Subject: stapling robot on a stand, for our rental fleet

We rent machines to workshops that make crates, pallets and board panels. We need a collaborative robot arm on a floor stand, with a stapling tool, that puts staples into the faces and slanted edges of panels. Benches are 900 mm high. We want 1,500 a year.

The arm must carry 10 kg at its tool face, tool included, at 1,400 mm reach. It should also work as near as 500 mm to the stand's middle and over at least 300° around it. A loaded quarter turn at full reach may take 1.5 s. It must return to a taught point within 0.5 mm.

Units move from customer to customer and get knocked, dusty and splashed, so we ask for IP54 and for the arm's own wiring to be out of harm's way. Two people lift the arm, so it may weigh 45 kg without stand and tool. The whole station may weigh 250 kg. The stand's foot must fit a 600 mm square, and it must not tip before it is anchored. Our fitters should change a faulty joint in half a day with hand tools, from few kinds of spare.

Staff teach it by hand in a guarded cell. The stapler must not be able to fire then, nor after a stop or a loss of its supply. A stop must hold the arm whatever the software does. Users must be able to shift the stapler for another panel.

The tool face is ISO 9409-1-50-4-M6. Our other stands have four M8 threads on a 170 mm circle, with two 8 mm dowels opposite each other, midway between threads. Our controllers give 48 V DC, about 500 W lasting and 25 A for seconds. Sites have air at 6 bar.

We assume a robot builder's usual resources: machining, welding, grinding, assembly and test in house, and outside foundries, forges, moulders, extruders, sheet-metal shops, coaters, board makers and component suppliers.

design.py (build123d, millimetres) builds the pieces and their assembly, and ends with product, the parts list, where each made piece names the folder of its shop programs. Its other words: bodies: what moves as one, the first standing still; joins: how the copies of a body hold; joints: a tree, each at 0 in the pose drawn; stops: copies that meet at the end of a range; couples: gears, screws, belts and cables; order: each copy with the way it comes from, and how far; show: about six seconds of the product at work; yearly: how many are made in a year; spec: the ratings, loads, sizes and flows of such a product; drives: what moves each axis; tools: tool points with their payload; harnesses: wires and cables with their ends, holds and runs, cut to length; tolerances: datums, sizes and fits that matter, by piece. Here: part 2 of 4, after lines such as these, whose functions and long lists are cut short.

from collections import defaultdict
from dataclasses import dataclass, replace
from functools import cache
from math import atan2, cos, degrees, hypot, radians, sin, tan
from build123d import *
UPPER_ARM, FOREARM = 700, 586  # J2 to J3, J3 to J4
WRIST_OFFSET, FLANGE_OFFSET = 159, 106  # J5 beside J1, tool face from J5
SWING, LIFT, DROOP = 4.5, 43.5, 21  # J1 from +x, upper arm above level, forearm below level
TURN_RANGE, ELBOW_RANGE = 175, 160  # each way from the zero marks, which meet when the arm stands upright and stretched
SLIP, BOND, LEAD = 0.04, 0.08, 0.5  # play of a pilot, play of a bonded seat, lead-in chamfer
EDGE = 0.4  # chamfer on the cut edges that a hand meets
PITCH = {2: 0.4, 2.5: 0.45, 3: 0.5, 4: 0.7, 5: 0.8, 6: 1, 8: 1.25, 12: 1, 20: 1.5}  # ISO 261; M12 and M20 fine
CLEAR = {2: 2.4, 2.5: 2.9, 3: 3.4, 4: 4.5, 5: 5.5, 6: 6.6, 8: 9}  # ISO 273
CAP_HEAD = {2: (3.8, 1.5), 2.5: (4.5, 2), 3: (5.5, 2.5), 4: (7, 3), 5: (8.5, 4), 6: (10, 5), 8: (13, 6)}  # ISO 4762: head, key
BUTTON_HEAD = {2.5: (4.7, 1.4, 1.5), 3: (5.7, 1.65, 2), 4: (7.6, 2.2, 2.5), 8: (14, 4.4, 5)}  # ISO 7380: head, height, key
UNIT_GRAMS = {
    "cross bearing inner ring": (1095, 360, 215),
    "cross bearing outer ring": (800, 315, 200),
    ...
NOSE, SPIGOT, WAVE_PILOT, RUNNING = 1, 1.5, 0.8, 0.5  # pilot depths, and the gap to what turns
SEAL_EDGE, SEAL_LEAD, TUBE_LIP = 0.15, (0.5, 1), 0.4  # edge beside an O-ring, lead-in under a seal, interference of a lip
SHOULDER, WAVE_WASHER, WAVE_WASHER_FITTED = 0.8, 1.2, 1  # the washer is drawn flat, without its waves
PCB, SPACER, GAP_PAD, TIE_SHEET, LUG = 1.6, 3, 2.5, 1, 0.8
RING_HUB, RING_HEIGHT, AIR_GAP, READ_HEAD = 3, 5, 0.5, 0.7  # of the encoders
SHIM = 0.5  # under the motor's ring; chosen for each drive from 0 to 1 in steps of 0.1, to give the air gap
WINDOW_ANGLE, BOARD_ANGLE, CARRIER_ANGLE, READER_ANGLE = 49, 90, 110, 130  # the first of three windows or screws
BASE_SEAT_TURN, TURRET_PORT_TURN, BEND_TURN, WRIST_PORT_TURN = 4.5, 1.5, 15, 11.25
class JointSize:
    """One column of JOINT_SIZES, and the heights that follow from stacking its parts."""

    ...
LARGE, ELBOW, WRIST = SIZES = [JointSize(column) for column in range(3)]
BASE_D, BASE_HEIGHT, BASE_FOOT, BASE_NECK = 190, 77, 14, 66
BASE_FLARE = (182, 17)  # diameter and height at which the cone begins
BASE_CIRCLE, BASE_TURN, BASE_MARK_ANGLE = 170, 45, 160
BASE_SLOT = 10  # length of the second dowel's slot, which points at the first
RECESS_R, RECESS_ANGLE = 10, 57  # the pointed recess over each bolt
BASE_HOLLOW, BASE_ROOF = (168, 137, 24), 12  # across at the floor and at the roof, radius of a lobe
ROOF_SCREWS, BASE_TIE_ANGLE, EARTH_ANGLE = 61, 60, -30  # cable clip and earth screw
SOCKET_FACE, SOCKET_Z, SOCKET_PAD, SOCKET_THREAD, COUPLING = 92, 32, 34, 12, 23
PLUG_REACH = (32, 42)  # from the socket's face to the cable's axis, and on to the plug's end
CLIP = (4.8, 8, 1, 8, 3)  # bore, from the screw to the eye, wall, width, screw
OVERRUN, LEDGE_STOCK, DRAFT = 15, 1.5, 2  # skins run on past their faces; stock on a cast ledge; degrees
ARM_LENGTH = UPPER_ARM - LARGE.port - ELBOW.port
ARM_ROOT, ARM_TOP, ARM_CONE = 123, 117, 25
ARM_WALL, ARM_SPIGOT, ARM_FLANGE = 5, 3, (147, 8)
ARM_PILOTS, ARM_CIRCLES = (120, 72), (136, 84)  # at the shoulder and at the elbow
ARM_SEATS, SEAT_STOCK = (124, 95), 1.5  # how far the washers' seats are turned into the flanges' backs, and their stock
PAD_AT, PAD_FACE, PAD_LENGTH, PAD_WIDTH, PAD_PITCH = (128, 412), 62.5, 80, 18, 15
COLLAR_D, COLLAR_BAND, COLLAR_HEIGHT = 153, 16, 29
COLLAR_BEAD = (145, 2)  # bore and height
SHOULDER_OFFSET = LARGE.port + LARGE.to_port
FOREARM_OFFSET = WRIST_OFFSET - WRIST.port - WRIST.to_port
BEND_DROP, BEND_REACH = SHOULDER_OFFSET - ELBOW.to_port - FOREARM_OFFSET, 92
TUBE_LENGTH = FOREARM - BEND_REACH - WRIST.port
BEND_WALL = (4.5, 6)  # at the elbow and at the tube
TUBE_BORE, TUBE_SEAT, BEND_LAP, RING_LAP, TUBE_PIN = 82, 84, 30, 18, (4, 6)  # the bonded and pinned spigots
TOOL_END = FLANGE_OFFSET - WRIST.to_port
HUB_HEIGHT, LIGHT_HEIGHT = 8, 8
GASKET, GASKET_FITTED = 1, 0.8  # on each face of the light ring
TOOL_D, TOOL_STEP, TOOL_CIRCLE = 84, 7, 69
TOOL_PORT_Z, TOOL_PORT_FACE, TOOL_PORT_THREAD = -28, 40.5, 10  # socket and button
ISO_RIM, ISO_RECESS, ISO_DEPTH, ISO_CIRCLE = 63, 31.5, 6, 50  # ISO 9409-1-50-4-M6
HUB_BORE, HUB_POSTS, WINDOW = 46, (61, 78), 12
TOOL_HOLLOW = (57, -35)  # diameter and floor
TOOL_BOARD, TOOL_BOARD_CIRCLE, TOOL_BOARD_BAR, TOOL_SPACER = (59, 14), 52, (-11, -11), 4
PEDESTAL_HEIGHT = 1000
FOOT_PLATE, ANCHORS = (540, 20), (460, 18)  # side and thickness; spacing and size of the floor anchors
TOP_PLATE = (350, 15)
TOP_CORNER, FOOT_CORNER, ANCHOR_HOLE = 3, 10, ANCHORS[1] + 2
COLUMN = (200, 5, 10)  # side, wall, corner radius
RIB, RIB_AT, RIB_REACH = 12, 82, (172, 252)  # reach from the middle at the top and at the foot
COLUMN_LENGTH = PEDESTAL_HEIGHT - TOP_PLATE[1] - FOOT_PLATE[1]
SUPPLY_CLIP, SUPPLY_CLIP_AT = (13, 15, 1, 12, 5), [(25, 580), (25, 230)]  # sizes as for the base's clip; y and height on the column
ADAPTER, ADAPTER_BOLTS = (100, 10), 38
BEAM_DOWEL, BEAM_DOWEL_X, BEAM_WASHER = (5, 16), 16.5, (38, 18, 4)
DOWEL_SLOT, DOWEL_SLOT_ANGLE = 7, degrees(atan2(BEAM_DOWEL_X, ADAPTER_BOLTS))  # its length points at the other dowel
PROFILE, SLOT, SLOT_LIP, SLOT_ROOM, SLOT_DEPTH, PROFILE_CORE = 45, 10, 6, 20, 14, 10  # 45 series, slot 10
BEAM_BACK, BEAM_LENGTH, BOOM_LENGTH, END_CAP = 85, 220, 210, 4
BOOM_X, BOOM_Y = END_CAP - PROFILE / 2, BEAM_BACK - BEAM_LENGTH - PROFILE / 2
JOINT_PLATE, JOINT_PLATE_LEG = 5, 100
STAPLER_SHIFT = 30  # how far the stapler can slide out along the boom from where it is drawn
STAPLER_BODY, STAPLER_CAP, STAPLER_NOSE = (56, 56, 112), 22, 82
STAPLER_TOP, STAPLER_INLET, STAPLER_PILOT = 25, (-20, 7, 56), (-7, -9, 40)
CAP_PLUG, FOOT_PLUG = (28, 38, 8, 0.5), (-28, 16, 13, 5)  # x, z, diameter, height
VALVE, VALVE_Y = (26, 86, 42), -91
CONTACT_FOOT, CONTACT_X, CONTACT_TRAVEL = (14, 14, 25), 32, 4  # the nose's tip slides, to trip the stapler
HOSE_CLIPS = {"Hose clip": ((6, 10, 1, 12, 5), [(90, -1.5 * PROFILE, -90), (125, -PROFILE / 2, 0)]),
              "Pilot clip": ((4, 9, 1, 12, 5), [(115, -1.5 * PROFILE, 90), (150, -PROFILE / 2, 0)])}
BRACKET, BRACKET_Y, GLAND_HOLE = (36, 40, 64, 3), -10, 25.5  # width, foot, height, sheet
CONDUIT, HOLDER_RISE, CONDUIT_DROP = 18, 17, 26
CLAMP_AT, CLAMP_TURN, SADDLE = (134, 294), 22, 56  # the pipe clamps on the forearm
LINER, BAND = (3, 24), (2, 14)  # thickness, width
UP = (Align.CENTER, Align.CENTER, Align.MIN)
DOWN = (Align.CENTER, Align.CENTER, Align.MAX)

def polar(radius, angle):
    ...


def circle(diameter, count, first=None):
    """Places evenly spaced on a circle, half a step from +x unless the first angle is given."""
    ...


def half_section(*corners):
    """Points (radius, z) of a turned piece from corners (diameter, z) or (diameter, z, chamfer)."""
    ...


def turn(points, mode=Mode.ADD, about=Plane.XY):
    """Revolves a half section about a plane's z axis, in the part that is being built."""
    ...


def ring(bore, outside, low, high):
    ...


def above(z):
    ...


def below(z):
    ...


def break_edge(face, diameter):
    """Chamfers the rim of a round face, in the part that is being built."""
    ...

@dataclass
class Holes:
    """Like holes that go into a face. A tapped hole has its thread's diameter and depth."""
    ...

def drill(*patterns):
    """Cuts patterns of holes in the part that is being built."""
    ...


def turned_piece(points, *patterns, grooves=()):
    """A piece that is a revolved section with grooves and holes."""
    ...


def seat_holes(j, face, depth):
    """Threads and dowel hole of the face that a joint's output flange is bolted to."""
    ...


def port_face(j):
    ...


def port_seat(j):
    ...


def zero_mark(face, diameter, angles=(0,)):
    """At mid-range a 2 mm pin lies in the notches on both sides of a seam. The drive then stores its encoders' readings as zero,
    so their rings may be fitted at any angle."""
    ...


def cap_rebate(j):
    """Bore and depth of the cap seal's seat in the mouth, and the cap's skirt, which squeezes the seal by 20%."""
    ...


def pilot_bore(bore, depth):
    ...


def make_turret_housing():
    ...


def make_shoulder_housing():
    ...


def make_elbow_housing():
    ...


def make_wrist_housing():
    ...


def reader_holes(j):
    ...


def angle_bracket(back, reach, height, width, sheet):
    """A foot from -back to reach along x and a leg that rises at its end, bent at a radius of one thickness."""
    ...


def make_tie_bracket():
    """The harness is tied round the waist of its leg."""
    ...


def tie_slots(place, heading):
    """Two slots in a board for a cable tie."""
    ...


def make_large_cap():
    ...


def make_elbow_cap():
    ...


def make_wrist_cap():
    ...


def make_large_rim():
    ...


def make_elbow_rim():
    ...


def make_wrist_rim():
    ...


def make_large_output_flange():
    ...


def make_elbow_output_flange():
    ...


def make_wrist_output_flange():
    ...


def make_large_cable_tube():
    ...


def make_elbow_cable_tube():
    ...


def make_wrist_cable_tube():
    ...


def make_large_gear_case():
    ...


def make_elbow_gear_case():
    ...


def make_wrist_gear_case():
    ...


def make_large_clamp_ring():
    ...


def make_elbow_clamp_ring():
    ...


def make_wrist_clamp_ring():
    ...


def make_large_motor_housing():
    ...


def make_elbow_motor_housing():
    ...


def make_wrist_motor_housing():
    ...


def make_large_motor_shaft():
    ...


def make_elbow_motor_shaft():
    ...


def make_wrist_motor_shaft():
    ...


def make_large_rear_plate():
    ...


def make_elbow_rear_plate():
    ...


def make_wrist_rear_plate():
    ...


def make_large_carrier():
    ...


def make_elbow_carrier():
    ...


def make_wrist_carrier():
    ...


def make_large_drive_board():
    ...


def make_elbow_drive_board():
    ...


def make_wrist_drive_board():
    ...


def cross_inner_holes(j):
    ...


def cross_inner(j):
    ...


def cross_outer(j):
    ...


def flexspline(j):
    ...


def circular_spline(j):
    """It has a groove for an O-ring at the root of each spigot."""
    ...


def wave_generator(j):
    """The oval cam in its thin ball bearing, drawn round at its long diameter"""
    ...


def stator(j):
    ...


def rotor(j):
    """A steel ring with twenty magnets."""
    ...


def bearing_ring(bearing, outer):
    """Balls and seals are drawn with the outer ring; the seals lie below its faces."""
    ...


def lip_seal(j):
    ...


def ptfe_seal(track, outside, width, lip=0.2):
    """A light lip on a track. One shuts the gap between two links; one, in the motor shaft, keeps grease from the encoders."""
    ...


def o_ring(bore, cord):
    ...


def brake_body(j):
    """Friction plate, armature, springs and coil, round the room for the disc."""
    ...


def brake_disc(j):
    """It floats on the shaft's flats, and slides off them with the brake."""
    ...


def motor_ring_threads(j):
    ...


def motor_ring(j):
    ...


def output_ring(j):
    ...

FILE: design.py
def encoder_reader(j):
    """A round board, centred by the cable tube's bearing. Two opposed heads over each ring cancel its run-out."""
    with BuildPart() as piece:
        turn(ring(j.steady[2] + SLIP, j.brake[0], j.reader_z, j.reader_z + PCB))
        with Locations((0, 0, j.reader_z)):
            for radius, first in ((j.rings[0] / 2 - 2.5, 0), (j.rings[1] / 2 - 2, 90)):
                with PolarLocations(radius, 2, first + WINDOW_ANGLE):
                    Box(2, 5, READ_HEAD, align=DOWN)
        drill(reader_holes(j))
    return piece.part


def gap_pad(j):
    """The power transistors, 1 high, squeeze it against the carrier."""
    with BuildPart() as piece:
        Box(*j.gap_pad, GAP_PAD, align=UP)
    return piece.part


def board_bushing(j):
    """Slit, so that it snaps in. The wires bend over its rounded mouth, and not over the turning tube or the board's edge."""
    bore, hole, head = j.tube[0], j.board[1], PCB + 0.8
    with BuildPart() as piece:
        turn(half_section((bore, RUNNING - SPACER), (hole - 0.6, RUNNING - SPACER), (hole + 0.6, 0), (hole - 0.1, 0),
                          (hole - 0.1, PCB), (hole + 1.6, PCB), (hole + 1.6, head, 0.3), (bore, head)))
        fillet(piece.edges().filter_by(GeomType.CIRCLE).group_by(Axis.Z)[-1].sort_by(SortBy.RADIUS)[0], 1.4)
        with PolarLocations(hole / 2, 1, 135):  # away from the tie bar
            Box(8, 2.5, 4 * head, mode=Mode.SUBTRACT)
    return piece.part


def retaining_ring(j):
    """A flat wire ring without ears, which springs into the shaft's groove."""
    groove, outside, thick = j.retainer
    with BuildPart() as piece:
        turn(ring(groove, outside, 0, thick))
        Box(2, outside, thick, align=(Align.CENTER, Align.MIN, Align.MIN), mode=Mode.SUBTRACT)
    return piece.part


# ================================================================ fasteners
def socket_screw(size, length, head, key):
    with BuildPart() as piece:
        turn(half_section((0, -length), (size, -length, 0.1 * size), (size, 0), *head))
        with BuildSketch(above(head[-1][1])):
            RegularPolygon(key / 2, 6, major_radius=False)
        extrude(amount=-0.55 * (head[-1][1] or size), mode=Mode.SUBTRACT)
    return piece.part


def cap_screw(size, length):
    head, key = CAP_HEAD[size]
    return socket_screw(size, length, [(head, 0), (head, size, 0.1 * size), (0, size)], key)


def button_screw(size, length):
    head, height, key = BUTTON_HEAD[size]
    return socket_screw(size, length, [(head, 0), (head, 0.15 * height), (0.9 * head, 0.4 * height), (0.42 * head, height),
            (0, height)], key)


def set_screw(size, length):
    return socket_screw(size, length, [(0, 0)], size / 2)


def dowel_pin(d, length):
    return turned_piece(half_section((0, 0), (d, 0, 0.1 * d), (d, length, 0.1 * d), (0, length)))


# ================================================================ base, upper arm and forearm
SOCKET_PLANE = Plane((SOCKET_FACE, 0, SOCKET_Z), (0, 1, 0), (1, 0, 0))
BASE_BOLTS = Holes("base bolts", above(BASE_FOOT), circle(BASE_CIRCLE, 4), CLEAR[8], BASE_FOOT)
BASE_DOWELS = circle(BASE_CIRCLE, 2, 90)
BASE_DOWEL_HOLE = Holes("base dowel", below(0), BASE_DOWELS[:1], 8, 8, "reamed", False)
BASE_SEAT = seat_holes(LARGE, Plane(Pos(0, 0, BASE_HEIGHT) * Rot(0, 0, BASE_SEAT_TURN)), BASE_ROOF)
BASE_TIE, BASE_EARTH = (Holes(name, above(BASE_HEIGHT), [polar(ROOF_SCREWS, angle)], size, BASE_ROOF, "tapped")
                        for name, angle, size in (("cable clip", BASE_TIE_ANGLE, 3), ("earth screw", EARTH_ANGLE, 4)))
BASE_MARK = zero_mark(above(BASE_HEIGHT), LARGE.shell, [BASE_MARK_ANGLE])
BASE_SOCKET = Holes("socket", SOCKET_PLANE, [(0, 0)], 20, 21, "tapped")
BASE_SPOT_FACE = Holes("socket's face", SOCKET_PLANE.offset(3), [(0, 0)], SOCKET_PAD - 6, 3, "flat", False)


def base_hollow(stock):
    """The room under the roof, with a lobe of wall at each bolt and dowel."""
    roof, pilot, (wide, narrow, lobe) = BASE_HEIGHT - BASE_ROOF, LARGE.pilot[0], BASE_HOLLOW
    with BuildPart() as room:
        turn(half_section((0, -stock), (wide + (wide - narrow) * stock / roof, -stock), (narrow, roof, 2), (pilot - 3, roof),
                          (pilot - 4, BASE_HEIGHT + stock), (0, BASE_HEIGHT + stock)))
        with Locations((0, 0, -OVERRUN)):
            with PolarLocations(narrow / 2 + lobe, 4, 45):
                Cone(lobe - 1, lobe + 2, BASE_HEIGHT + OVERRUN, align=UP, mode=Mode.SUBTRACT)
            with PolarLocations(BASE_CIRCLE / 2 + 3, 2, 90):
                Cone(lobe / 2 - 1, lobe / 2 + 2, BASE_HEIGHT + OVERRUN, align=UP, mode=Mode.SUBTRACT)
    return room.part


@cache
def base_casting(stock=0):
    """The flared foot with its four bolt recesses and the socket's pad; stock lies on the faces that are machined."""
    top, lean = BASE_HEIGHT + stock, tan(radians(DRAFT))
    with BuildPart() as piece:
        turn(half_section((0, -stock), (BASE_D + 2 * stock * lean, -stock), (BASE_D - 2 * (BASE_FOOT - 1) * lean, BASE_FOOT - 1),
                          BASE_FLARE,
                          (LARGE.shell + 2 * (BASE_HEIGHT - BASE_NECK) * lean, BASE_NECK), (LARGE.shell - 2 * stock * lean, top),
                          (0, top)))
        with BuildSketch(above(BASE_FOOT - 2)):
            with Locations((SOCKET_FACE + 2, 0)):
                RectangleRounded(SOCKET_PAD, SOCKET_PAD + 2, 6, align=(Align.MAX, Align.CENTER))
        extrude(amount=SOCKET_Z + SOCKET_PAD / 2 - BASE_FOOT + 2, taper=DRAFT / 2)
        apex = BASE_CIRCLE / 2 - RECESS_R / sin(radians(RECESS_ANGLE))
        with BuildSketch(above(BASE_FOOT), mode=Mode.PRIVATE) as vee:
            Polygon((apex, 0), *[(apex + x, y) for x, y in (polar(45, -RECESS_ANGLE), polar(45, RECESS_ANGLE))], align=None)
            fillet(vee.vertices().sort_by(Axis.X)[0], RECESS_R)
        recess = extrude(vee.sketch, BASE_HEIGHT, dir=(-lean / 3, 0, 1), mode=Mode.PRIVATE)
        with PolarLocations(0.5, 4, 45):
            add(recess, mode=Mode.SUBTRACT)
        add(base_hollow(stock), mode=Mode.SUBTRACT)
    return piece.part


def make_base():
    """One of the pedestal's dowels locates it by a hole, and the other clocks it by a slot."""
    with BuildPart() as piece:
        add(base_casting())
        turn(pilot_bore(LARGE.pilot[0], BASE_ROOF), Mode.SUBTRACT, above(BASE_HEIGHT))
        break_edge(below(0), BASE_D)
        break_edge(above(BASE_HEIGHT), LARGE.shell)
        drill(BASE_BOLTS, BASE_DOWEL_HOLE, BASE_SPOT_FACE, BASE_SOCKET, BASE_TIE, BASE_EARTH, BASE_MARK, *BASE_SEAT)
        with BuildSketch(BASE_DOWEL_HOLE.face):
            with Locations(BASE_DOWELS[1]):
                SlotOverall(BASE_SLOT, BASE_DOWEL_HOLE.d, rotation=90)
        extrude(amount=-BASE_DOWEL_HOLE.depth, mode=Mode.SUBTRACT)
    return piece.part


ARM_ROOT_HOLES = [
    Holes("root screws", above(ARM_FLANGE[1]), circle(ARM_CIRCLES[0], 12), CLEAR[6], ARM_FLANGE[1]),
    Holes("dowel", above(ARM_FLANGE[1]), [(0, ARM_CIRCLES[0] / 2)], 4, ARM_FLANGE[1], "reamed"),
]
ARM_TOP_HOLES = [
    Holes("elbow screws", below(ARM_LENGTH - ARM_FLANGE[1]), circle(ARM_CIRCLES[1], 12), CLEAR[5], ARM_FLANGE[1]),
    Holes("dowel", below(ARM_LENGTH - ARM_FLANGE[1]), [(ARM_CIRCLES[1] / 2, 0)], 4, ARM_FLANGE[1], "reamed"),
]
PAD_PLANES = [Plane((0, side * PAD_FACE, 0), (0, 0, 1), (0, side, 0)) for side in (1, -1)]
PAD_HOLES = [Holes("pad threads", face, [(z + k * PAD_PITCH, 0) for z in PAD_AT for k in (-1, 0, 1)], 4, 10, "tapped")
             for face in PAD_PLANES]


@cache
def upper_arm_skin():
    """The tapered tube as it is cast, with its root flange and four pads, running on past both faces."""
    flange, thick = ARM_FLANGE[0], ARM_FLANGE[1] + SEAT_STOCK
    with BuildPart() as skin:
        turn(half_section((0, -OVERRUN), (flange, -OVERRUN), (flange, thick - 0.5), (ARM_ROOT, thick + 0.5, 1),
                          (ARM_TOP, ARM_LENGTH - ARM_CONE), (ELBOW.shell, ARM_LENGTH), (ELBOW.shell, ARM_LENGTH + OVERRUN),
                          (0, ARM_LENGTH + OVERRUN)))
        for face in PAD_PLANES:
            with BuildSketch(face):
                with Locations(*[(z, 0) for z in PAD_AT]):
                    RectangleRounded(PAD_LENGTH, PAD_WIDTH, 6)
            extrude(amount=-6, taper=-35)
    return skin.part


def upper_arm_hollow():
    flange_z, root, eye = ARM_LENGTH - ARM_FLANGE[1] - SEAT_STOCK, ARM_ROOT - 2 * ARM_WALL, ARM_PILOTS[1] - 10
    return half_section((0, -OVERRUN), (root, -OVERRUN), (root, ARM_FLANGE[1]), (ARM_TOP - 2 * ARM_WALL, ARM_LENGTH - ARM_CONE),
                        (ELBOW.shell - 2 * ARM_WALL, flange_z, 3), (eye, flange_z), (eye, ARM_LENGTH + OVERRUN),
                        (0, ARM_LENGTH + OVERRUN))


def upper_arm_turned():
    """Bounds the arm at its turned ends: a spigot on each face, and a rebate for the collar's bead."""
    (root, top), (bead, deep) = (pilot - j.pilot_play for pilot, j in zip(ARM_PILOTS, SIZES)), COLLAR_BEAD
    return half_section((0, -ARM_SPIGOT), (root, -ARM_SPIGOT, LEAD), (root, 0), (bead, 0), (bead, deep), (COLLAR_D, deep),
                        (COLLAR_D, ARM_LENGTH), (top, ARM_LENGTH), (top, ARM_LENGTH + ARM_SPIGOT, LEAD),
                        (0, ARM_LENGTH + ARM_SPIGOT))


def upper_arm_seats():
    """The back of each flange is turned flat for the screws' washers, and kept free of paint."""
    thick, cut = ARM_FLANGE[1], 2 * SEAT_STOCK
    return ring(ARM_SEATS[0], COLLAR_D, thick, thick + cut), ring(0, ARM_SEATS[1], ARM_LENGTH - thick - cut, ARM_LENGTH - thick)


def make_upper_arm():
    with BuildPart() as piece:
        add(upper_arm_skin())
        turn(upper_arm_hollow(), Mode.SUBTRACT)
        turn(upper_arm_turned(), Mode.INTERSECT)
        for seat in upper_arm_seats():
            turn(seat, Mode.SUBTRACT)
        break_edge(above(ARM_LENGTH), ELBOW.shell)
        drill(*ARM_ROOT_HOLES, *ARM_TOP_HOLES, *PAD_HOLES)
    return piece.part


def collar_section():
    """A soft ring that hides the root flange's screws; its bead springs in behind the flange."""
    grip, lip, (bead, deep) = ARM_FLANGE[0] - 0.4, ARM_ROOT - 0.6, COLLAR_BEAD
    return half_section((grip + 0.3, 0), (COLLAR_D, 0), (COLLAR_D - 0.6, COLLAR_BAND), (lip + 4, COLLAR_HEIGHT),
                        (lip, COLLAR_HEIGHT), (lip, COLLAR_HEIGHT - 2.5), (grip - 0.2, COLLAR_BAND - 0.6),
                        (grip + 0.2, deep), (bead, deep), (bead, deep - 0.8))


def make_collar():
    return turned_piece(collar_section())


BEND_END = Plane((BEND_REACH, 0, -BEND_DROP), (0, 0, 1), (1, 0, 0))
BEND_SEAT = seat_holes(ELBOW, Plane(Rot(0, 0, BEND_TURN)), ELBOW.port_ring)
BEND_MARK = zero_mark(Plane.XY, ELBOW.shell)
BEND_PIN = Holes("tube pin", above(TUBE_SEAT / 2 - BEND_DROP), [(BEND_REACH + BEND_LAP / 2, 0)], TUBE_PIN[0], 5, "reamed")


@cache
def bend_body(hollow=False):
    """Circles that fan from the elbow's face to the forearm's, between two quarter ellipses."""
    sections = []
    for angle in range(0, 91, 15):
        c, s = polar(1, angle)
        throat, back = (Vector(BEND_REACH - (BEND_REACH - side * ELBOW.shell / 2) * c, 0, -(BEND_DROP - side * WRIST.shell / 2) * s)
                        for side in (1, -1))
        across, wall = throat - back, BEND_WALL[0] * c * c + BEND_WALL[1] * s * s
        with BuildSketch(Plane((throat + back) / 2, across, Vector(0, 1, 0).cross(across))) as station:
            Circle(across.length / 2 - wall * hollow)
        sections.append(station.sketch)
    with BuildPart() as body:
        loft(sections)
    return body.part


@cache
def bend_room():
    with BuildPart() as room:
        add(bend_body(hollow=True))
        split(bisect_by=above(-ELBOW.port_ring), keep=Keep.BOTTOM)
    return room.part


def make_forearm_bend():
    bore = WRIST.shell - 2 * BEND_WALL[1]
    with BuildPart() as piece:
        add(bend_body())
        add(bend_room(), mode=Mode.SUBTRACT)
        turn(half_section((bore - 1, 0), (TUBE_SEAT - BOND, 0), (TUBE_SEAT - BOND, BEND_LAP, LEAD), (bore - 1, BEND_LAP)),
             about=BEND_END)
        turn(pilot_bore(ELBOW.pilot[0], ELBOW.port_ring + 1), Mode.SUBTRACT)
        break_edge(Plane.XY, ELBOW.shell)
        break_edge(BEND_END, WRIST.shell)
        drill(*BEND_SEAT, BEND_MARK, BEND_PIN)
    return piece.part


TUBE_PINS = [
    Holes("pin at the bend", Plane((WRIST.shell / 2, 0, 0), (0, 0, 1), (1, 0, 0)), [(BEND_LAP / 2, 0)], TUBE_PIN[0], 3, "reamed"),
    Holes("pin at the wrist", Plane((WRIST.shell / 2, 0, 0), (0, 0, 1), (1, 0, 0)), [(TUBE_LENGTH - RING_LAP / 2, 0)], TUBE_PIN[0],
          3, "reamed"),
]
END_RING_HOLES = [
    Holes("wrist screws", above(RING_LAP), circle(WRIST.output_circle, WRIST.count, 22.5 + WRIST_PORT_TURN), CLEAR[3], RING_LAP),
    Holes("dowel", above(RING_LAP), [polar(WRIST.output_circle / 2, WRIST_PORT_TURN)], 3, RING_LAP, "reamed"),
    Holes("tube pin", Plane((-TUBE_SEAT / 2, 0, 0), (0, 0, 1), (-1, 0, 0)), [(RING_LAP / 2, 0)], TUBE_PIN[0], 11, "reamed"),
]


def forearm_tube_section():
    near, far = BEND_LAP + 1, TUBE_LENGTH - RING_LAP - 5
    return half_section((TUBE_SEAT, 0, LEAD), (WRIST.shell, 0, 0.3), (WRIST.shell, TUBE_LENGTH, 0.3),
                        (TUBE_SEAT, TUBE_LENGTH, LEAD), (TUBE_SEAT, far), (TUBE_BORE, far), (TUBE_BORE, near), (TUBE_SEAT, near))


def make_forearm_tube():
    return turned_piece(forearm_tube_section(), *TUBE_PINS)


def end_ring_section():
    (pilot, depth), play, outside = WRIST.pilot, WRIST.pilot_play, TUBE_SEAT - BOND
    return half_section((pilot - 5, -depth, LEAD), (pilot - play, -depth, LEAD), (pilot - play, 0), (outside, 0),
                        (outside, RING_LAP, LEAD), (pilot - 5, RING_LAP, LEAD))


def make_forearm_end_ring():
    return turned_piece(end_ring_section(), *END_RING_HOLES)


# ================================================================ tool end; z = 0 is the output face of J6
POST_END, HUB_TURN = -HUB_HEIGHT - LIGHT_HEIGHT, 22.5
HUB_SEAT = [
    Holes("output screws", Plane.XY, circle(WRIST.output_circle, WRIST.count, 0), 3, HUB_HEIGHT, "tapped"),
    Holes("dowel", Plane.XY, [polar(WRIST.output_circle / 2, HUB_TURN)], 3, 5, "reamed", False),
    zero_mark(Plane.XY, WRIST.shell),
]
HUB_HOLES = [
    Holes("flange screws", below(POST_END), circle(TOOL_CIRCLE, 8), 3, 9, "tapped", False),
    Holes("board screws", below(-HUB_HEIGHT), circle(TOOL_BOARD_CIRCLE, 4, -HUB_TURN), 2.5, HUB_HEIGHT - 2.5, "tapped"),
]
TOOL_SCREWS = Holes("flange screws", below(-TOOL_END), circle(TOOL_CIRCLE, 8), CLEAR[3], TOOL_END + POST_END, head=(7, 11))
TOOL_RELIEFS = Holes("reliefs in the rim", below(-TOOL_END), TOOL_SCREWS.at, 10, TOOL_STEP, "flat", False)
ISO_HOLES = [
    Holes("tool threads", below(-TOOL_END), circle(ISO_CIRCLE, 4), 6, 8, "tapped", False),
    Holes("tool pin", below(-TOOL_END), [(ISO_CIRCLE / 2, 0)], 6, 6, "reamed", False),
]
SOCKET_PORT, BUTTON_PORT = (Plane((*polar(TOOL_PORT_FACE, angle), TOOL_PORT_Z), (0, 0, 1), (*polar(1, angle), 0))
                            for angle in (-90, 0))
TOOL_PORTS = [Holes(name, face.offset(1.5), [(0, 0)], 12, 14, "tapped", head=(17, 1.5))
              for name, face in (("socket", SOCKET_PORT), ("button", BUTTON_PORT))]


def tool_hub_section():
    pilot, (inside, outside) = WRIST.pilot[0], HUB_POSTS
    return half_section((HUB_BORE, -HUB_HEIGHT), (inside, -HUB_HEIGHT), (inside, POST_END, 0.3), (outside, POST_END, 0.3),
                        (outside, -HUB_HEIGHT), (WRIST.shell, -HUB_HEIGHT, LEAD), (WRIST.shell, 0, 0.3),
                        (pilot, 0, LEAD), (pilot, -2.5), (HUB_BORE, -2.5))


def make_tool_hub():
    """Eight posts carry the tool flange; the lamps shine out between them."""
    with BuildPart() as piece:
        turn(tool_hub_section())
        with Locations((0, 0, -HUB_HEIGHT)):
            with PolarLocations(TOOL_CIRCLE / 2, 8):
                Box(WINDOW + 2, WINDOW, LIGHT_HEIGHT, align=DOWN, mode=Mode.SUBTRACT)
        drill(*HUB_SEAT, *HUB_HOLES)
    return piece.part


def light_ring_section():
    height = LIGHT_HEIGHT - 2 * GASKET_FITTED
    return half_section((HUB_POSTS[1] + 0.6, 0), (TOOL_D, 0), (TOOL_D - 0.3, height), (HUB_POSTS[1] + 0.3, height, LEAD))


def make_light_ring_gasket():
    """The hub's posts are the stop that sets its squeeze."""
    return turned_piece(ring(HUB_POSTS[1], TOOL_D - 0.4, 0, GASKET))


def make_light_ring():
    return turned_piece(light_ring_section())


def tool_flange_section():
    (hollow, floor), face, spigot = TOOL_HOLLOW, -TOOL_END, HUB_POSTS[0] - SLIP
    return half_section((0, face + ISO_DEPTH), (ISO_RECESS, face + ISO_DEPTH), (ISO_RECESS, face, LEAD),
                        (ISO_RIM - 0.02, face, LEAD), (ISO_RIM - 0.02, face + TOOL_STEP), (TOOL_D, face + TOOL_STEP, 0.8),
                        (TOOL_D, POST_END), (spigot, POST_END), (spigot, POST_END + SPIGOT, 0.3), (hollow, POST_END + SPIGOT),
                        (hollow, floor), (0, floor))


def make_tool_flange():
    return turned_piece(tool_flange_section(), TOOL_RELIEFS, TOOL_SCREWS, *ISO_HOLES, *TOOL_PORTS)


def make_tool_board():
    with BuildPart() as piece:
        turn(ring(TOOL_BOARD[1], TOOL_BOARD[0], 0, PCB))
        extrude(tie_slots(TOOL_BOARD_BAR, 45), PCB, mode=Mode.SUBTRACT)
        drill(Holes("board screws", above(PCB), HUB_HOLES[1].at, 2.7, PCB))
    return piece.part


def panel_part(thread, length, *head):
    """A socket, button or gland that screws into a wall: its thread points to -z."""
    return turned_piece(half_section((0, -length), (thread, -length, LEAD), (thread, 0), *head))


def male(d, length):
    return {"male": True, "d": d, "pitch": PITCH[d], "from": [0, 0, 0], "to": [0, 0, -length]}


def cable_clip(bore, reach, wall, width, screw):
    """Its eye lies along y, beside the screw."""
    with BuildPart() as piece:
        with BuildSketch(Plane.XZ):
            Polygon((-width / 2, 0), (reach, 0), (reach, 2 * wall), (-width / 2, 2 * wall), align=None)
            with Locations((reach, bore / 2 + wall)):
                Circle(bore / 2 + wall)
                Circle(bore / 2, mode=Mode.SUBTRACT)
        extrude(amount=width / 2, both=True)
        Hole(CLEAR[screw] / 2)
    return piece.part


def base_plug():
    """An angled M23 plug; its cable leaves along +x."""
    with BuildPart() as piece:
        turn(half_section((COUPLING, 4), (27, 4, 1), (27, 19, 1), (22, 19), (22, PLUG_REACH[0] + 11, 4), (0, PLUG_REACH[0] + 11),
                          (0, 14), (COUPLING, 14)))
        turn(half_section((0, 0), (19, 0), (19, 30), (14, PLUG_REACH[1]), (0, PLUG_REACH[1])),
             about=Plane((0, 0, PLUG_REACH[0]), (0, 0, 1), (1, 0, 0)))
    return piece.part


# ================================================================ pedestal
TOP_PLATE_HOLES = [
    Holes("base bolts", above(TOP_PLATE[1]), circle(BASE_CIRCLE, 4, 45 + BASE_TURN), 8, TOP_PLATE[1], "tapped"),
    Holes("base dowels", above(TOP_PLATE[1]), circle(BASE_CIRCLE, 2, 90 + BASE_TURN), 8, TOP_PLATE[1], "reamed"),
]


def make_top_plate():
    with BuildPart() as piece:
        with BuildSketch():
            RectangleRounded(TOP_PLATE[0], TOP_PLATE[0], TOP_CORNER)
        extrude(amount=TOP_PLATE[1])
        chamfer(piece.edges().filter_by(Plane.XY), EDGE)
        drill(*TOP_PLATE_HOLES)
    return piece.part


def make_foot_plate():
    with BuildPart() as piece:
        with BuildSketch():
            RectangleRounded(FOOT_PLATE[0], FOOT_PLATE[0], FOOT_CORNER)
            with GridLocations(ANCHORS[0], ANCHORS[0], 2, 2):
                Circle(ANCHOR_HOLE / 2, mode=Mode.SUBTRACT)
        extrude(amount=FOOT_PLATE[1])
        chamfer(piece.edges().filter_by(Plane.XY), EDGE)
        Hole(15)  # vents the column
    return piece.part


SUPPLY_CLIP_HOLES = Holes("supply clips", Plane((-COLUMN[0] / 2, 0, 0), (0, 1, 0), (-1, 0, 0)),
                          [(y, -z) for y, z in SUPPLY_CLIP_AT], SUPPLY_CLIP[4], COLUMN[1], "tapped")


def make_column():
    side, wall, corner = COLUMN
    with BuildPart() as piece:
        with BuildSketch():
            RectangleRounded(side, side, corner)
            RectangleRounded(side - 2 * wall, side - 2 * wall, corner - wall, mode=Mode.SUBTRACT)
        extrude(amount=COLUMN_LENGTH)
        drill(SUPPLY_CLIP_HOLES)
    return piece.part


def make_rib():
    top, bottom = (reach - COLUMN[0] / 2 for reach in RIB_REACH)
    with BuildPart() as piece:
        with BuildSketch():
            Polygon((0, 0), (bottom, 0), (top, COLUMN_LENGTH), (0, COLUMN_LENGTH), align=None)
        extrude(amount=RIB)
        chamfer(piece.faces().sort_by(Axis.X)[-1].edges().filter_by(Plane.XY), EDGE)  # the other three sides are welded
    return piece.part


# ================================================================ stapling tool; z = 0 is the top of its profiles
ADAPTER_HOLES = [
    Holes("flange screws", below(0), circle(ISO_CIRCLE, 4), CLEAR[6], ADAPTER[1], head=(11, 6.4)),
    Holes("beam bolts", below(0), circle(2 * ADAPTER_BOLTS, 2, 90), 8, ADAPTER[1], "tapped"),
    Holes("beam dowels", below(0), [(side * BEAM_DOWEL_X, side * ADAPTER_BOLTS) for side in (1, -1)], BEAM_DOWEL[0], ADAPTER[1],
          "reamed"),
    Holes("pin", below(0), [(ISO_CIRCLE / 2, 0)], 6, ADAPTER[1], "reamed"),
]
BEAM_HOLES = Holes("beam bolts", Plane((0, -PROFILE / 2, 0), (0, 0, 1), (0, -1, 0)),
                   [(BEAM_BACK + side * ADAPTER_BOLTS, 0) for side in (1, -1)], 8.5, PROFILE)
BEAM_TOP = Plane((0, PROFILE / 2, BEAM_BACK), (0, 0, 1), (0, 1, 0))
BEAM_DOWEL_HOLE = Holes("beam dowel", BEAM_TOP, [(-ADAPTER_BOLTS, -BEAM_DOWEL_X)], BEAM_DOWEL[0], 6, "reamed")
PLATE_SCREWS = [(0, BOOM_Y + 42), (0, BOOM_Y + 84), (0, BOOM_Y), (50, BOOM_Y), (100, BOOM_Y)]
STAPLER_SCREWS = [(BOOM_X + BOOM_LENGTH - x, BOOM_Y) for x in (68, 46)]


def adapter_section():
    (outside, thick), pilot = ADAPTER, ISO_RECESS - SLIP
    return half_section((20, 0, LEAD), (outside, 0, LEAD), (outside, thick, 1), (pilot, thick), (pilot, thick + 4, LEAD),
                        (20, thick + 4, LEAD))


def make_tool_adapter():
    return turned_piece(adapter_section(), *ADAPTER_HOLES)

def profile_section(cells):
    """A strut profile of one or two cells, with a slot in the middle of each cell's free sides."""
    edge, mids = PROFILE / 2, [(k - (cells - 1) / 2) * PROFILE for k in range(cells)]
    slot = [(edge + 1, SLOT / 2), (edge - SLOT_LIP, SLOT / 2), (edge - SLOT_LIP, SLOT_ROOM / 2),
            (edge - SLOT_DEPTH + 4.5, SLOT_ROOM / 2), (edge - SLOT_DEPTH, SLOT_ROOM / 2 - 4.5)]
    sides = [Pos(0, y) * Rot(0, 0, a) for y in mids
             for a in (0, 180)] + [Pos(0, mids[-1]) * Rot(0, 0, 90), Pos(0, mids[0]) * Rot(0, 0, 270)]
    with BuildSketch() as face:
        RectangleRounded(PROFILE, cells * PROFILE, 3)
        with Locations(*sides):
            Polygon(*slot, *[(x, -y) for x, y in slot[::-1]], align=None, mode=Mode.SUBTRACT)
        with Locations(*[(0, y) for y in mids]):
            Circle(PROFILE_CORE / 2, mode=Mode.SUBTRACT)
        with GridLocations(PROFILE - 12, cells * PROFILE - 12, 2, 2):
            RectangleRounded(7.5, 7.5, 1.5, mode=Mode.SUBTRACT)
        if cells == 2:
            RectangleRounded(PROFILE - 5, 20, 2, mode=Mode.SUBTRACT)
    return face.sketch


def make_cross_beam():
    """One of the adapter's dowels locates it by a hole, and the other clocks it by a slot."""
    with BuildPart() as piece:
        extrude(profile_section(1), BEAM_LENGTH)
        drill(BEAM_HOLES, BEAM_DOWEL_HOLE)
        with BuildSketch(BEAM_TOP):
            with Locations((ADAPTER_BOLTS, BEAM_DOWEL_X)):
                SlotOverall(DOWEL_SLOT, BEAM_DOWEL[0], rotation=DOWEL_SLOT_ANGLE)
        extrude(amount=-BEAM_DOWEL_HOLE.depth, mode=Mode.SUBTRACT)
    return piece.part


def make_beam_washer():
    """Bridges the slot, and spreads a bolt's force over the profile's whole width"""
    with BuildPart() as piece:
        with BuildSketch():
            RectangleRounded(*BEAM_WASHER[:2], 2)
            Circle(CLEAR[8] / 2, mode=Mode.SUBTRACT)
        extrude(amount=BEAM_WASHER[2])
    return piece.part


def make_boom():
    with BuildPart() as piece:
        extrude(profile_section(2), BOOM_LENGTH)
    return piece.part


def make_joint_plate():
    half, end = PROFILE / 2, BOOM_X + BOOM_LENGTH - 1
    first, last = STAPLER_SCREWS[0][0], STAPLER_SCREWS[1][0] + STAPLER_SHIFT  # both of the stapler's screws slide in one slot
    with BuildPart() as piece:
        with BuildSketch() as plan:
            Polygon((BOOM_X, BOOM_Y - half), (end, BOOM_Y - half), (end, BOOM_Y + half), (JOINT_PLATE_LEG, BOOM_Y + half),
                    (half, BOOM_Y + JOINT_PLATE_LEG), (BOOM_X, BOOM_Y + JOINT_PLATE_LEG), align=None)
            fillet(plan.vertices(), 4)
            with Locations(((first + last) / 2, BOOM_Y)):
                SlotCenterToCenter(last - first, CLEAR[8], mode=Mode.SUBTRACT)
            with Locations(*PLATE_SCREWS):
                Circle(CLEAR[8] / 2, mode=Mode.SUBTRACT)
        extrude(amount=JOINT_PLATE)
    return piece.part


def make_conduit_bracket():
    width, foot, height, sheet = BRACKET
    with BuildPart() as piece:
        angle_bracket(foot - PROFILE / 2, PROFILE / 2, height, width, sheet)
        Hole(CLEAR[8] / 2)
        with Locations(Plane((PROFILE / 2, 0, CONDUIT_DROP), z_dir=(1, 0, 0))):
            Hole(GLAND_HOLE / 2, sheet)
    return piece.part


def end_cap():
    with BuildPart() as piece:
        with BuildSketch():
            RectangleRounded(PROFILE, 2 * PROFILE, 3)
        extrude(amount=-END_CAP)
        with GridLocations(0, PROFILE, 1, 2):
            Cylinder(PROFILE_CORE / 2 + 0.04, 10, align=UP)
    return piece.part


def slot_nut_hole(size):
    return Holes("thread", above(-SLOT_LIP + 3), [(0, 0)], size, 9, "tapped")


def slot_nut(size):
    """Lies along x under the lips of a slot in the face z = 0."""
    with BuildPart() as piece:
        with BuildSketch(Plane.YZ):
            half = [(4.8, 3 - SLOT_LIP), (4.8, -SLOT_LIP), (9.5, -SLOT_LIP), (9.5, -3 - SLOT_LIP), (6.5, -6 - SLOT_LIP)]
            Polygon(*[(-y, z) for y, z in half], *half[::-1], align=None)
        extrude(amount=10, both=True)
        drill(slot_nut_hole(size))
    return piece.part


STAPLER_BOTTOM = STAPLER_TOP - STAPLER_BODY[2]
STAPLER_CAP_HOLES = Holes("cap screws", above(STAPLER_TOP + STAPLER_CAP), [(STAPLER_BODY[0] / 2 + x, y) for x, y in circle(54, 4)],
                          CLEAR[5], STAPLER_CAP, head=(9, 5))
STAPLER_NOSE_HOLES = Holes("nose screws", below(STAPLER_BOTTOM - 5), [(25, 17), (25, -17)], CLEAR[5], 5)
MAGAZINE_HOLES = Holes("magazine screws", Plane((46, 0, STAPLER_BOTTOM), (0, 0, -1), (1, 0, 0)), [(13, 0), (26, 0)], CLEAR[5], 42,
                       head=(9, 25))
STAPLER_THREADS = [Holes(holes.name, holes.face.offset(-holes.depth), holes.at, 5, 13, "tapped")
                   for holes in (STAPLER_CAP_HOLES, STAPLER_NOSE_HOLES, MAGAZINE_HOLES)]


def port_plug(side, x, z, diameter, height):
    """Adds the head of a plug, which shuts a spare air port, to the part that is being built."""
    face = Plane((x, side, z), z_dir=(0, -1, 0))
    turn(half_section((0, 0), (diameter, 0), (diameter, height, height / 4), (0, height)), about=face)
    with BuildSketch(face.offset(height)) as socket:
        RegularPolygon(diameter / 4, 6)
    extrude(socket.sketch, -3, mode=Mode.SUBTRACT)


def stapler_body():
    """Its foot lies on the joint plate, and its cylinder stands at the boom's end, x = 0, in its air chamber."""
    deep, wide, high = STAPLER_BODY
    with BuildPart() as piece:
        with BuildSketch(above(STAPLER_TOP)):
            RectangleRounded(deep, wide, 9, align=(Align.MIN, Align.CENTER))
        extrude(amount=-high)
        with Locations((0, 0, JOINT_PLATE)):
            Box(80, 34, 6, align=(Align.MAX, Align.CENTER, Align.MIN))
            Box(36, 34, 26, align=(Align.MAX, Align.CENTER, Align.MIN))
        port_plug(-17, *FOOT_PLUG)
        for mouth, radius in ((STAPLER_INLET, 6), (STAPLER_PILOT, 4)):
            with Locations(mouth):
                Cylinder(radius, mouth[2] - STAPLER_TOP, align=DOWN)
        drill(Holes("foot", above(JOINT_PLATE + 6), [(x - BOOM_X - BOOM_LENGTH, 0) for x, _ in STAPLER_SCREWS], CLEAR[8], 6),
              *STAPLER_THREADS[:2])
    return piece.part


def stapler_cap():
    deep, wide, _ = STAPLER_BODY
    with BuildPart() as piece:
        with BuildSketch(above(STAPLER_TOP)):
            RectangleRounded(deep, wide, 9, align=(Align.MIN, Align.CENTER))
        extrude(amount=STAPLER_CAP)
        chamfer(piece.edges().group_by(Axis.Z)[-1], 3)
        turn(half_section((0, 0), (10, 0), (10, 18), (17, 18), (17, 44, 2), (0, 44)),
             about=Plane((deep, 0, STAPLER_TOP + 7), (0, 0, 1), (1, 0, 0)))  # exhaust silencer
        drill(STAPLER_CAP_HOLES)
        port_plug(-wide / 2, *CAP_PLUG)
    return piece.part


def contact_foot(play=0, travel=0):
    """The tip through which the staple leaves. The work pushes it in against a spring, and it then opens the pilot's way to the
    head valve; spring, rod and valve are inside the unit. With play and travel this is its room in the nose."""
    deep, wide, high = CONTACT_FOOT
    with BuildPart() as piece:
        with Locations((CONTACT_X, 0, STAPLER_BOTTOM - STAPLER_NOSE)):
            Box(deep + play, wide + play, high, align=UP)
            with Locations((0, 0, high)):
                Box(deep + play, wide + 3 + play, 3 + travel, align=UP)
            if not play:
                Box(1.5, 11, 2 * high, align=UP, mode=Mode.SUBTRACT)
    return piece.part


def stapler_nose():
    bottom, tip = STAPLER_BOTTOM, STAPLER_BOTTOM - STAPLER_NOSE + CONTACT_TRAVEL + RUNNING
    with BuildPart() as piece:
        with BuildSketch(Plane.XZ):
            Polygon((4, bottom), (6, bottom - 45), (22, tip), (41, tip), (46, bottom - 45), (46, bottom), align=None)
        extrude(amount=10, both=True)
        add(contact_foot(0.1, CONTACT_TRAVEL), mode=Mode.SUBTRACT)
        with BuildSketch(above(bottom)):  # its plate shuts the whole foot of the body
            RectangleRounded(*STAPLER_BODY[:2], 9, align=(Align.MIN, Align.CENTER))
        extrude(amount=-5)
        drill(STAPLER_NOSE_HOLES, MAGAZINE_HOLES)
    return piece.part


def stapler_magazine():
    top = -2 * PROFILE - 3
    with BuildPart() as piece:
        with BuildSketch(Plane.XZ):
            Polygon((-190, top), (-190, top - 8), (4, top - 28), (4, top), align=None)
        extrude(amount=8, both=True)
        drill(STAPLER_THREADS[2])
    return piece.part


VALVE_HOLES = Holes("valve screws", below(-VALVE[2]), [(0, 18), (0, -18)], CLEAR[5], VALVE[2])


def valve():
    """Two spring-return valves in series, both venting when dead: the dump valve feeds the chamber and the firing valve,
    and that feeds the pilot. Ports and terminals are not drawn"""
    with BuildPart() as piece:
        Box(*VALVE, align=DOWN)
        fillet(piece.edges().filter_by(Axis.Y), 2)
        drill(VALVE_HOLES)
    return piece.part


def conduit_gland():
    """Snaps into the bracket's hole, and grips the conduit's end."""
    sheet = BRACKET[3]
    return turned_piece(half_section((CONDUIT, 18), (29, 18, 1.5), (29, 0), (GLAND_HOLE - 0.2, 0), (GLAND_HOLE - 0.2, -sheet),
            (GLAND_HOLE + 0.8, -sheet), (GLAND_HOLE - 1.5, -sheet - 4), (CONDUIT, -sheet - 4)))


# ================================================================ conduit holders
HOLDER_HOLES = Holes("holder screws", above(3), [(PAD_PITCH, 0), (-PAD_PITCH, 0)], CLEAR[4], 3)
SADDLE_HOLES = Holes("holder screws", above(SADDLE), HOLDER_HOLES.at, 4, 6, "tapped")
EAR_AT, EAR_GAP, EAR = WRIST.shell / 2 + 13, 4, 3
EAR_HOLES = Holes("clamp screws", above(EAR_GAP / 2 + EAR), [(0, EAR_AT), (0, -EAR_AT)], CLEAR[5], EAR)
EAR_THREADS = replace(EAR_HOLES, face=above(EAR_GAP / 2 + 2 * EAR), d=5, depth=2 * EAR, kind="tapped")


def conduit_holder():
    """Foot and hinged lid are drawn shut, as one"""
    with BuildPart() as piece:
        with BuildSketch():
            RectangleRounded(2 * PAD_PITCH + 12, PAD_WIDTH - 2, 4)
        extrude(amount=3)
        with BuildSketch(Plane.YZ):
            Rectangle(PAD_WIDTH + 4, HOLDER_RISE, align=(Align.CENTER, Align.MIN))
            with Locations((0, HOLDER_RISE)):
                Circle(CONDUIT / 2 + 4.5)
                Circle(CONDUIT / 2, mode=Mode.SUBTRACT)
        extrude(amount=10, both=True)
        drill(HOLDER_HOLES)
    return piece.part


def clamp_half(saddle):
    """Half of a rubber-lined pipe clamp round the x axis; one half has a saddle for the holder, the other the nuts."""
    inside = WRIST.shell / 2 + LINER[0] - 0.4
    with BuildPart() as piece:
        with BuildSketch(Plane.YZ):
            Circle(inside + BAND[0])
            Rectangle(2 * EAR_AT + 14, EAR_GAP + (2 if saddle else 4) * EAR)
            Circle(inside, mode=Mode.SUBTRACT)
        extrude(amount=BAND[1] / 2, both=True)
        split(bisect_by=above(EAR_GAP / 2))
        if saddle:
            with Locations((0, 0, SADDLE)):
                Box(2 * PAD_PITCH + 12, PAD_WIDTH - 2, 6, align=DOWN)
                Cylinder(6, SADDLE - inside - 1, align=DOWN)
        drill(*([SADDLE_HOLES, EAR_HOLES] if saddle else [EAR_THREADS]))
    return piece.part


# ================================================================ where the links stand
def frame(origin, x, z):
    """A frame given in the turret's coordinates: x outward, y along J2, the origin where J1 meets J2."""
    return Pos(0, 0, PEDESTAL_HEIGHT + BASE_HEIGHT + LARGE.to_port) * Rot(0, 0, SWING) * Location(Plane(origin, x, z))


def joint_frame(j, crossing, port, cap):
    return frame(crossing - cap * j.to_port, port, cap)


def point(place, *local):
    return [round(v, 3) for v in (place * Pos(*local)).position]


def way(place, *local):
    return [round(v, 6) for v in (place * Pos(*local)).position - place.position]


OUTWARD, ACROSS, UPWARD = Vector(1, 0, 0), Vector(0, 1, 0), Vector(0, 0, 1)
ALONG_ARM, ALONG_FOREARM = OUTWARD.rotate(Axis.Y, -LIFT), OUTWARD.rotate(Axis.Y, DROOP)
ELBOW_AT = ALONG_ARM * UPPER_ARM
WRIST_AT = ELBOW_AT + ALONG_FOREARM * FOREARM
AT_BASE = Pos(0, 0, PEDESTAL_HEIGHT) * Rot(0, 0, BASE_TURN)
AT_J1 = joint_frame(LARGE, Vector(), ACROSS, UPWARD)
AT_J2 = joint_frame(LARGE, ACROSS * SHOULDER_OFFSET, ALONG_ARM, ACROSS)
AT_J3 = joint_frame(ELBOW, ELBOW_AT + ACROSS * SHOULDER_OFFSET, -ALONG_ARM, ACROSS)
AT_J4 = joint_frame(WRIST, WRIST_AT + ACROSS * FOREARM_OFFSET, -ALONG_FOREARM, -ACROSS)
AT_J5 = joint_frame(WRIST, WRIST_AT + ACROSS * WRIST_OFFSET, -ACROSS, -OUTWARD)
AT_J6 = joint_frame(WRIST, WRIST_AT + ACROSS * WRIST_OFFSET + OUTWARD * (WRIST.port + WRIST.to_port), -OUTWARD, UPWARD)
AT_ARM = AT_J2 * Location(port_face(LARGE))
AT_BEND = joint_frame(ELBOW, ELBOW_AT + ACROSS * SHOULDER_OFFSET, ALONG_FOREARM, ACROSS)
AT_TUBE = AT_BEND * Location(BEND_END)
AT_HUB = Pos(AT_J6.position)
AT_TOOL = AT_HUB * Pos(0, 0, -TOOL_END - ADAPTER[1])
AT_TOOL_BOARD = AT_HUB * Location(below(-HUB_HEIGHT - TOOL_SPACER))
AT_STAPLER = AT_TOOL * Pos(BOOM_X + BOOM_LENGTH, BOOM_Y)
AT_VALVE = AT_TOOL * Pos(0, VALVE_Y, -PROFILE)
AT_BOOM_SIDE = AT_TOOL * Pos(0, BOOM_Y + PROFILE / 2, 0) * Rot(-90, 0, 0)
AT_HOSE_CLIPS = {name: [AT_BOOM_SIDE * Pos(x, -z) * Rot(0, 0, angle) for x, z, angle in spots] for name, (_, spots) in HOSE_CLIPS.items()}
AT_BRACKET = AT_TOOL * Pos(0, BRACKET_Y, -PROFILE) * Rot(0, 180, 0)
AT_GLAND = AT_BRACKET * Location(Plane((PROFILE / 2, 0, CONDUIT_DROP), z_dir=(1, 0, 0)))
AT_SOCKET = AT_BASE * Location(SOCKET_PLANE)
AT_SUPPLY_CLIPS = [Pos(0, 0, FOOT_PLATE[1]) * seat for seat in SUPPLY_CLIP_HOLES.seats()]
AT_BASE_TIE, AT_EARTH = (AT_BASE * Rot(0, 0, angle) * Pos(ROOF_SCREWS, 0, BASE_HEIGHT - BASE_ROOF) * Rot(0, 180, 0)
                         for angle in (BASE_TIE_ANGLE, EARTH_ANGLE))
AT_CLAMPS = [AT_BEND * Pos(x, 0, -BEND_DROP) * Rot(90 - CLAMP_TURN, 0, 0) for x in CLAMP_AT]
AT_HOLDERS = [AT_ARM * Location(PAD_PLANES[0]) * Pos(z, 0) for z in PAD_AT] + [place * Pos(0, 0, SADDLE) for place in AT_CLAMPS]


@dataclass
class Drive:
    """One axis: its size, the frames and bodies of its housing and of its output, and how far it stands from mid-range."""

    name: str
    size: JointSize
    place: Location
    body: str
    output_place: Location
    output_body: str
    angle: float
    travel: float = TURN_RANGE

    def __post_init__(self):
        self.part = {}


LINKS = ["pedestal", "turret", "upper arm", "forearm", "wrist 1", "wrist 2", "tool"]
J1, J2, J3, J4, J5, J6 = DRIVES = [
    Drive("J1", LARGE, AT_J1, "turret", AT_BASE * Location(BASE_SEAT[0].face), "pedestal", SWING + 270 - BASE_TURN - BASE_MARK_ANGLE),
    Drive("J2", LARGE, AT_J2, "upper arm", AT_J1 * Location(port_seat(LARGE)), "turret", 90 - LIFT),
    Drive("J3", ELBOW, AT_J3, "upper arm", AT_BEND * Rot(0, 0, BEND_TURN), "forearm", LIFT + DROOP, ELBOW_RANGE),
    Drive("J4", WRIST, AT_J4, "forearm", AT_J5 * Location(port_seat(WRIST)), "wrist 1", DROOP),
    Drive("J5", WRIST, AT_J5, "wrist 1", AT_J6 * Location(port_seat(WRIST)), "wrist 2", 90),
    Drive("J6", WRIST, AT_J6, "wrist 2", AT_HUB * Rot(0, 0, HUB_TURN), "tool", -SWING),
]

# ================================================================ list of pieces
PIECES, SHAPES, PLACES = {}, {}, defaultdict(list)
BODIES, JOINS = defaultdict(list, {link: [] for link in LINKS}), []
# The foundry heat treats the castings to T6 before they are machined.
WHITE, CAST, BAR, PLATE = "#ecebe6 paint", "aluminium A356", "aluminium 6061-T6", "mild steel S235"


def made(name, shape, material, finish):
    PIECES[name], SHAPES[name] = {"folder": name.lower().replace(" ", "_"), "material": material, "finish": finish}, shape


def bought(name, article, shape, *sizes, **facts):
    PIECES[name], SHAPES[name] = {"bought": article, **facts}, lambda: shape(*sizes)
    return name


made("Large cap", make_large_cap, "PC-ABS", "#ecebe6 plastic")
made("Elbow cap", make_elbow_cap, "PC-ABS", "#ecebe6 plastic")
made("Wrist cap", make_wrist_cap, "PC-ABS", "#ecebe6 plastic")
made("Large rim", make_large_rim, "PC-ABS", "#e8591c plastic")
made("Elbow rim", make_elbow_rim, "PC-ABS", "#e8591c plastic")
made("Wrist rim", make_wrist_rim, "PC-ABS", "#e8591c plastic")
made("Large output flange", make_large_output_flange, "steel C45", "nickel")
made("Elbow output flange", make_elbow_output_flange, "steel C45", "nickel")
made("Wrist output flange", make_wrist_output_flange, "aluminium 7075-T6", "aluminium")
made("Large cable tube", make_large_cable_tube, "stainless steel 420", "stainless steel")
made("Elbow cable tube", make_elbow_cable_tube, "stainless steel 420", "stainless steel")
made("Wrist cable tube", make_wrist_cable_tube, "stainless steel 420", "stainless steel")
made("Large gear case", make_large_gear_case, "steel C45", "blackened steel")
made("Elbow gear case", make_elbow_gear_case, BAR, "aluminium")
made("Wrist gear case", make_wrist_gear_case, BAR, "aluminium")
made("Large clamp ring", make_large_clamp_ring, "steel C45", "steel")
made("Elbow clamp ring", make_elbow_clamp_ring, "steel C45", "steel")
made("Wrist clamp ring", make_wrist_clamp_ring, "steel C45", "steel")
made("Large motor housing", make_large_motor_housing, BAR, "aluminium")
made("Elbow motor housing", make_elbow_motor_housing, BAR, "aluminium")
made("Wrist motor housing", make_wrist_motor_housing, BAR, "aluminium")
made("Large motor shaft", make_large_motor_shaft, "steel C45", "steel")
made("Elbow motor shaft", make_elbow_motor_shaft, "steel C45", "steel")
made("Wrist motor shaft", make_wrist_motor_shaft, "steel C45", "steel")
made("Large rear plate", make_large_rear_plate, BAR, "aluminium")
made("Elbow rear plate", make_elbow_rear_plate, BAR, "aluminium")
made("Wrist rear plate", make_wrist_rear_plate, BAR, "aluminium")
made("Large carrier", make_large_carrier, BAR, "aluminium")
made("Elbow carrier", make_elbow_carrier, BAR, "aluminium")
made("Wrist carrier", make_wrist_carrier, BAR, "aluminium")
made("Large drive board", make_large_drive_board, "FR4", "green")
made("Elbow drive board", make_elbow_drive_board, "FR4", "green")
made("Wrist drive board", make_wrist_drive_board, "FR4", "green")
made("Tie bracket", make_tie_bracket, "stainless steel 304", "stainless steel")
made("Base", make_base, CAST, WHITE)
made("Turret housing", make_turret_housing, CAST, WHITE)
made("Shoulder housing", make_shoulder_housing, CAST, WHITE)
made("Elbow housing", make_elbow_housing, CAST, WHITE)
made("Wrist housing", make_wrist_housing, CAST, WHITE)
made("Upper arm", make_upper_arm, CAST, WHITE)
made("Collar", make_collar, "rubber EPDM", "#a4a7ab rubber")
made("Forearm bend", make_forearm_bend, CAST, WHITE)
made("Forearm tube", make_forearm_tube, BAR, WHITE)
made("Forearm end ring", make_forearm_end_ring, BAR, "aluminium")
made("Tool hub", make_tool_hub, BAR, "aluminium")
made("Light ring", make_light_ring, "PC", "#cfe6dc plastic")
made("Light ring gasket", make_light_ring_gasket, "silicone", "white rubber")
made("Tool flange", make_tool_flange, BAR, "aluminium")
made("Tool board", make_tool_board, "FR4", "green")
made("Top plate", make_top_plate, PLATE, "#4a4c50 paint")
made("Foot plate", make_foot_plate, PLATE, "black paint")
made("Column", make_column, PLATE, "black paint")
made("Rib", make_rib, PLATE, "black paint")
made("Tool adapter", make_tool_adapter, BAR, "aluminium")
made("Cross beam", make_cross_beam, "aluminium 6063-T6", "aluminium")
made("Beam washer", make_beam_washer, PLATE, "zinc steel")
made("Boom", make_boom, "aluminium 6063-T6", "aluminium")
made("Joint plate", make_joint_plate, BAR, "aluminium")
made("Conduit bracket", make_conduit_bracket, PLATE, "black paint")

for j in SIZES:
    reducer = f"strain wave reducer {j.gear}, {j.ratio}:1, component set"
    cross = "sealed crossed roller bearing {}x{}x{}".format(*j.cross) + ", flanged, C 30 kN, C0 42 kN" * j.flanged
    motor = "frameless servo motor {1}x{2}, 48 V, {4} Nm, {5} A, {6} rpm".format(*j.stator, *j.motor, j.speed * j.ratio // 6)
    brake = f"spring-applied brake {j.brake[0]} mm, 48 V, {j.holds} Nm"
    encoder = f"dual absolute magnetic ring encoder {j.rings[0]}/{j.rings[1]}, 19 bit, 3.3 V"
    steel = dict(material="steel", finish="steel")
    bought(f"{j.name} cross bearing inner ring", cross, cross_inner, j, **steel,
           threads=[t for holes in cross_inner_holes(j) for t in holes.threads()])
    bought(f"{j.name} cross bearing outer ring", cross, cross_outer, j, **steel)
    bought(f"{j.name} flexspline", reducer, flexspline, j, **steel)
    bought(f"{j.name} circular spline", reducer, circular_spline, j, material="ductile iron", finish="blackened steel")
    bought(f"{j.name} wave generator", reducer, wave_generator, j, **steel)
    bought(f"{j.name} stator", motor, stator, j, material="steel", finish="copper")
    bought(f"{j.name} rotor", motor, rotor, j, **steel)
    bought(f"{j.name} brake", brake, brake_body, j, material="steel", finish="zinc steel")
    bought(f"{j.name} brake disc", brake, brake_disc, j, material="steel", finish="blackened steel")
    bought(f"{j.name} motor encoder ring", encoder, motor_ring, j, material="steel", finish="blackened steel",
           threads=[t for holes in motor_ring_threads(j) for t in holes.threads()])
    bought(f"{j.name} output encoder ring", encoder, output_ring, j, material="steel", finish="blackened steel")
    bought(f"{j.name} encoder reader", encoder, encoder_reader, j, material="FR4", finish="green plastic")
    bought(f"{j.name} lip seal", "shaft seal {}x{}x{} NBR".format(j.front[1], *j.lip_seal), lip_seal, j, material="rubber NBR",
           finish="black rubber")
    skirt = cap_rebate(j)[2]  # a stock ring is stretched onto it
    bought(f"{j.name} cap seal", f"ORING {int(skirt)}x{j.cord}", o_ring, skirt, j.cord, material="rubber NBR", finish="black rubber")
    bought(f"{j.name} encoder shim", f"shim ring DIN 988 {j.shaft[4]}x{j.shim}x{SHIM}", turned_piece,
           ring(j.shaft[4], j.shim, 0, SHIM), **steel)
    for name, sizes in (("gap seal", j.gap_seal), ("tube seal", (j.tube[1], *j.tube_seal, TUBE_LIP))):
        bought(f"{j.name} {name}", "spring-loaded PTFE rotary lip seal {}x{}x{}".format(*sizes), ptfe_seal, *sizes,
               material="PTFE", finish="black plastic", flexible=True)
    spring = dict(material="spring steel", finish="steel", flexible=True)
    bought(f"{j.name} wave washer", "wave washer for bearing {0}, {2} thick, {3} waves, 2 high when free".format(j.front[0], *j.wave_washer),
           turned_piece, ring(j.wave_washer[0], j.front[2] - 0.5, 0, WAVE_WASHER), **spring)
    bought(f"{j.name} retaining ring", f"single-turn spiral retaining ring for shaft {j.rear[1]}, {j.retainer[2]} thick",
           retaining_ring, j, **spring)
    bought(f"{j.name} gap pad", "soft thermal gap pad {}x{}x{}, 6 W/mK".format(*j.gap_pad, GAP_PAD), gap_pad, j,
           material="silicone", finish="grey rubber")
    bought(f"{j.name} board bushing", f"split nylon snap bushing for hole {j.board[1]}", board_bushing, j, material="PA6",
           finish="black plastic", flexible=True)
    for name, grams in UNIT_GRAMS.items():
        PIECES[f"{j.name} {name}"]["grams"] = grams[SIZES.index(j)]
    for bearing in (j.front, j.rear, j.steady):
        for side in ("inner", "outer"):
            bought(f"Bearing {bearing[0]} {side} ring", "ball bearing {}-2RS {}x{}x{}".format(*bearing), bearing_ring, bearing,
                   side == "outer", **steel)

BLACK_NYLON, ZINC_STEEL = dict(material="PA6", finish="black plastic"), dict(material="steel", finish="zinc steel")
STAPLER = "pneumatic stapler head with 150 cm3 air chamber and work-contact trip, fired by pilot pressure, 6 bar"
PIPE_CLAMP = "rubber-lined pipe clamp 87-92"
bought("Board spacer", f"nylon spacer 3.2x6x{SPACER}", turned_piece, ring(3.2, 6, 0, SPACER), material="PA6",
       finish="white plastic")
bought("Tool board spacer", f"nylon spacer 2.7x5x{TOOL_SPACER}", turned_piece, ring(2.7, 5, 0, TOOL_SPACER), material="PA6",
       finish="white plastic")
bought("Cable clip", "nylon P-clip 4.8", cable_clip, *CLIP, **BLACK_NYLON)
bought("Supply clip", f"nylon P-clip {SUPPLY_CLIP[0]}", cable_clip, *SUPPLY_CLIP, **BLACK_NYLON)
for name, (sizes, _) in HOSE_CLIPS.items():
    bought(name, f"nylon P-clip {sizes[0]}", cable_clip, *sizes, **BLACK_NYLON)
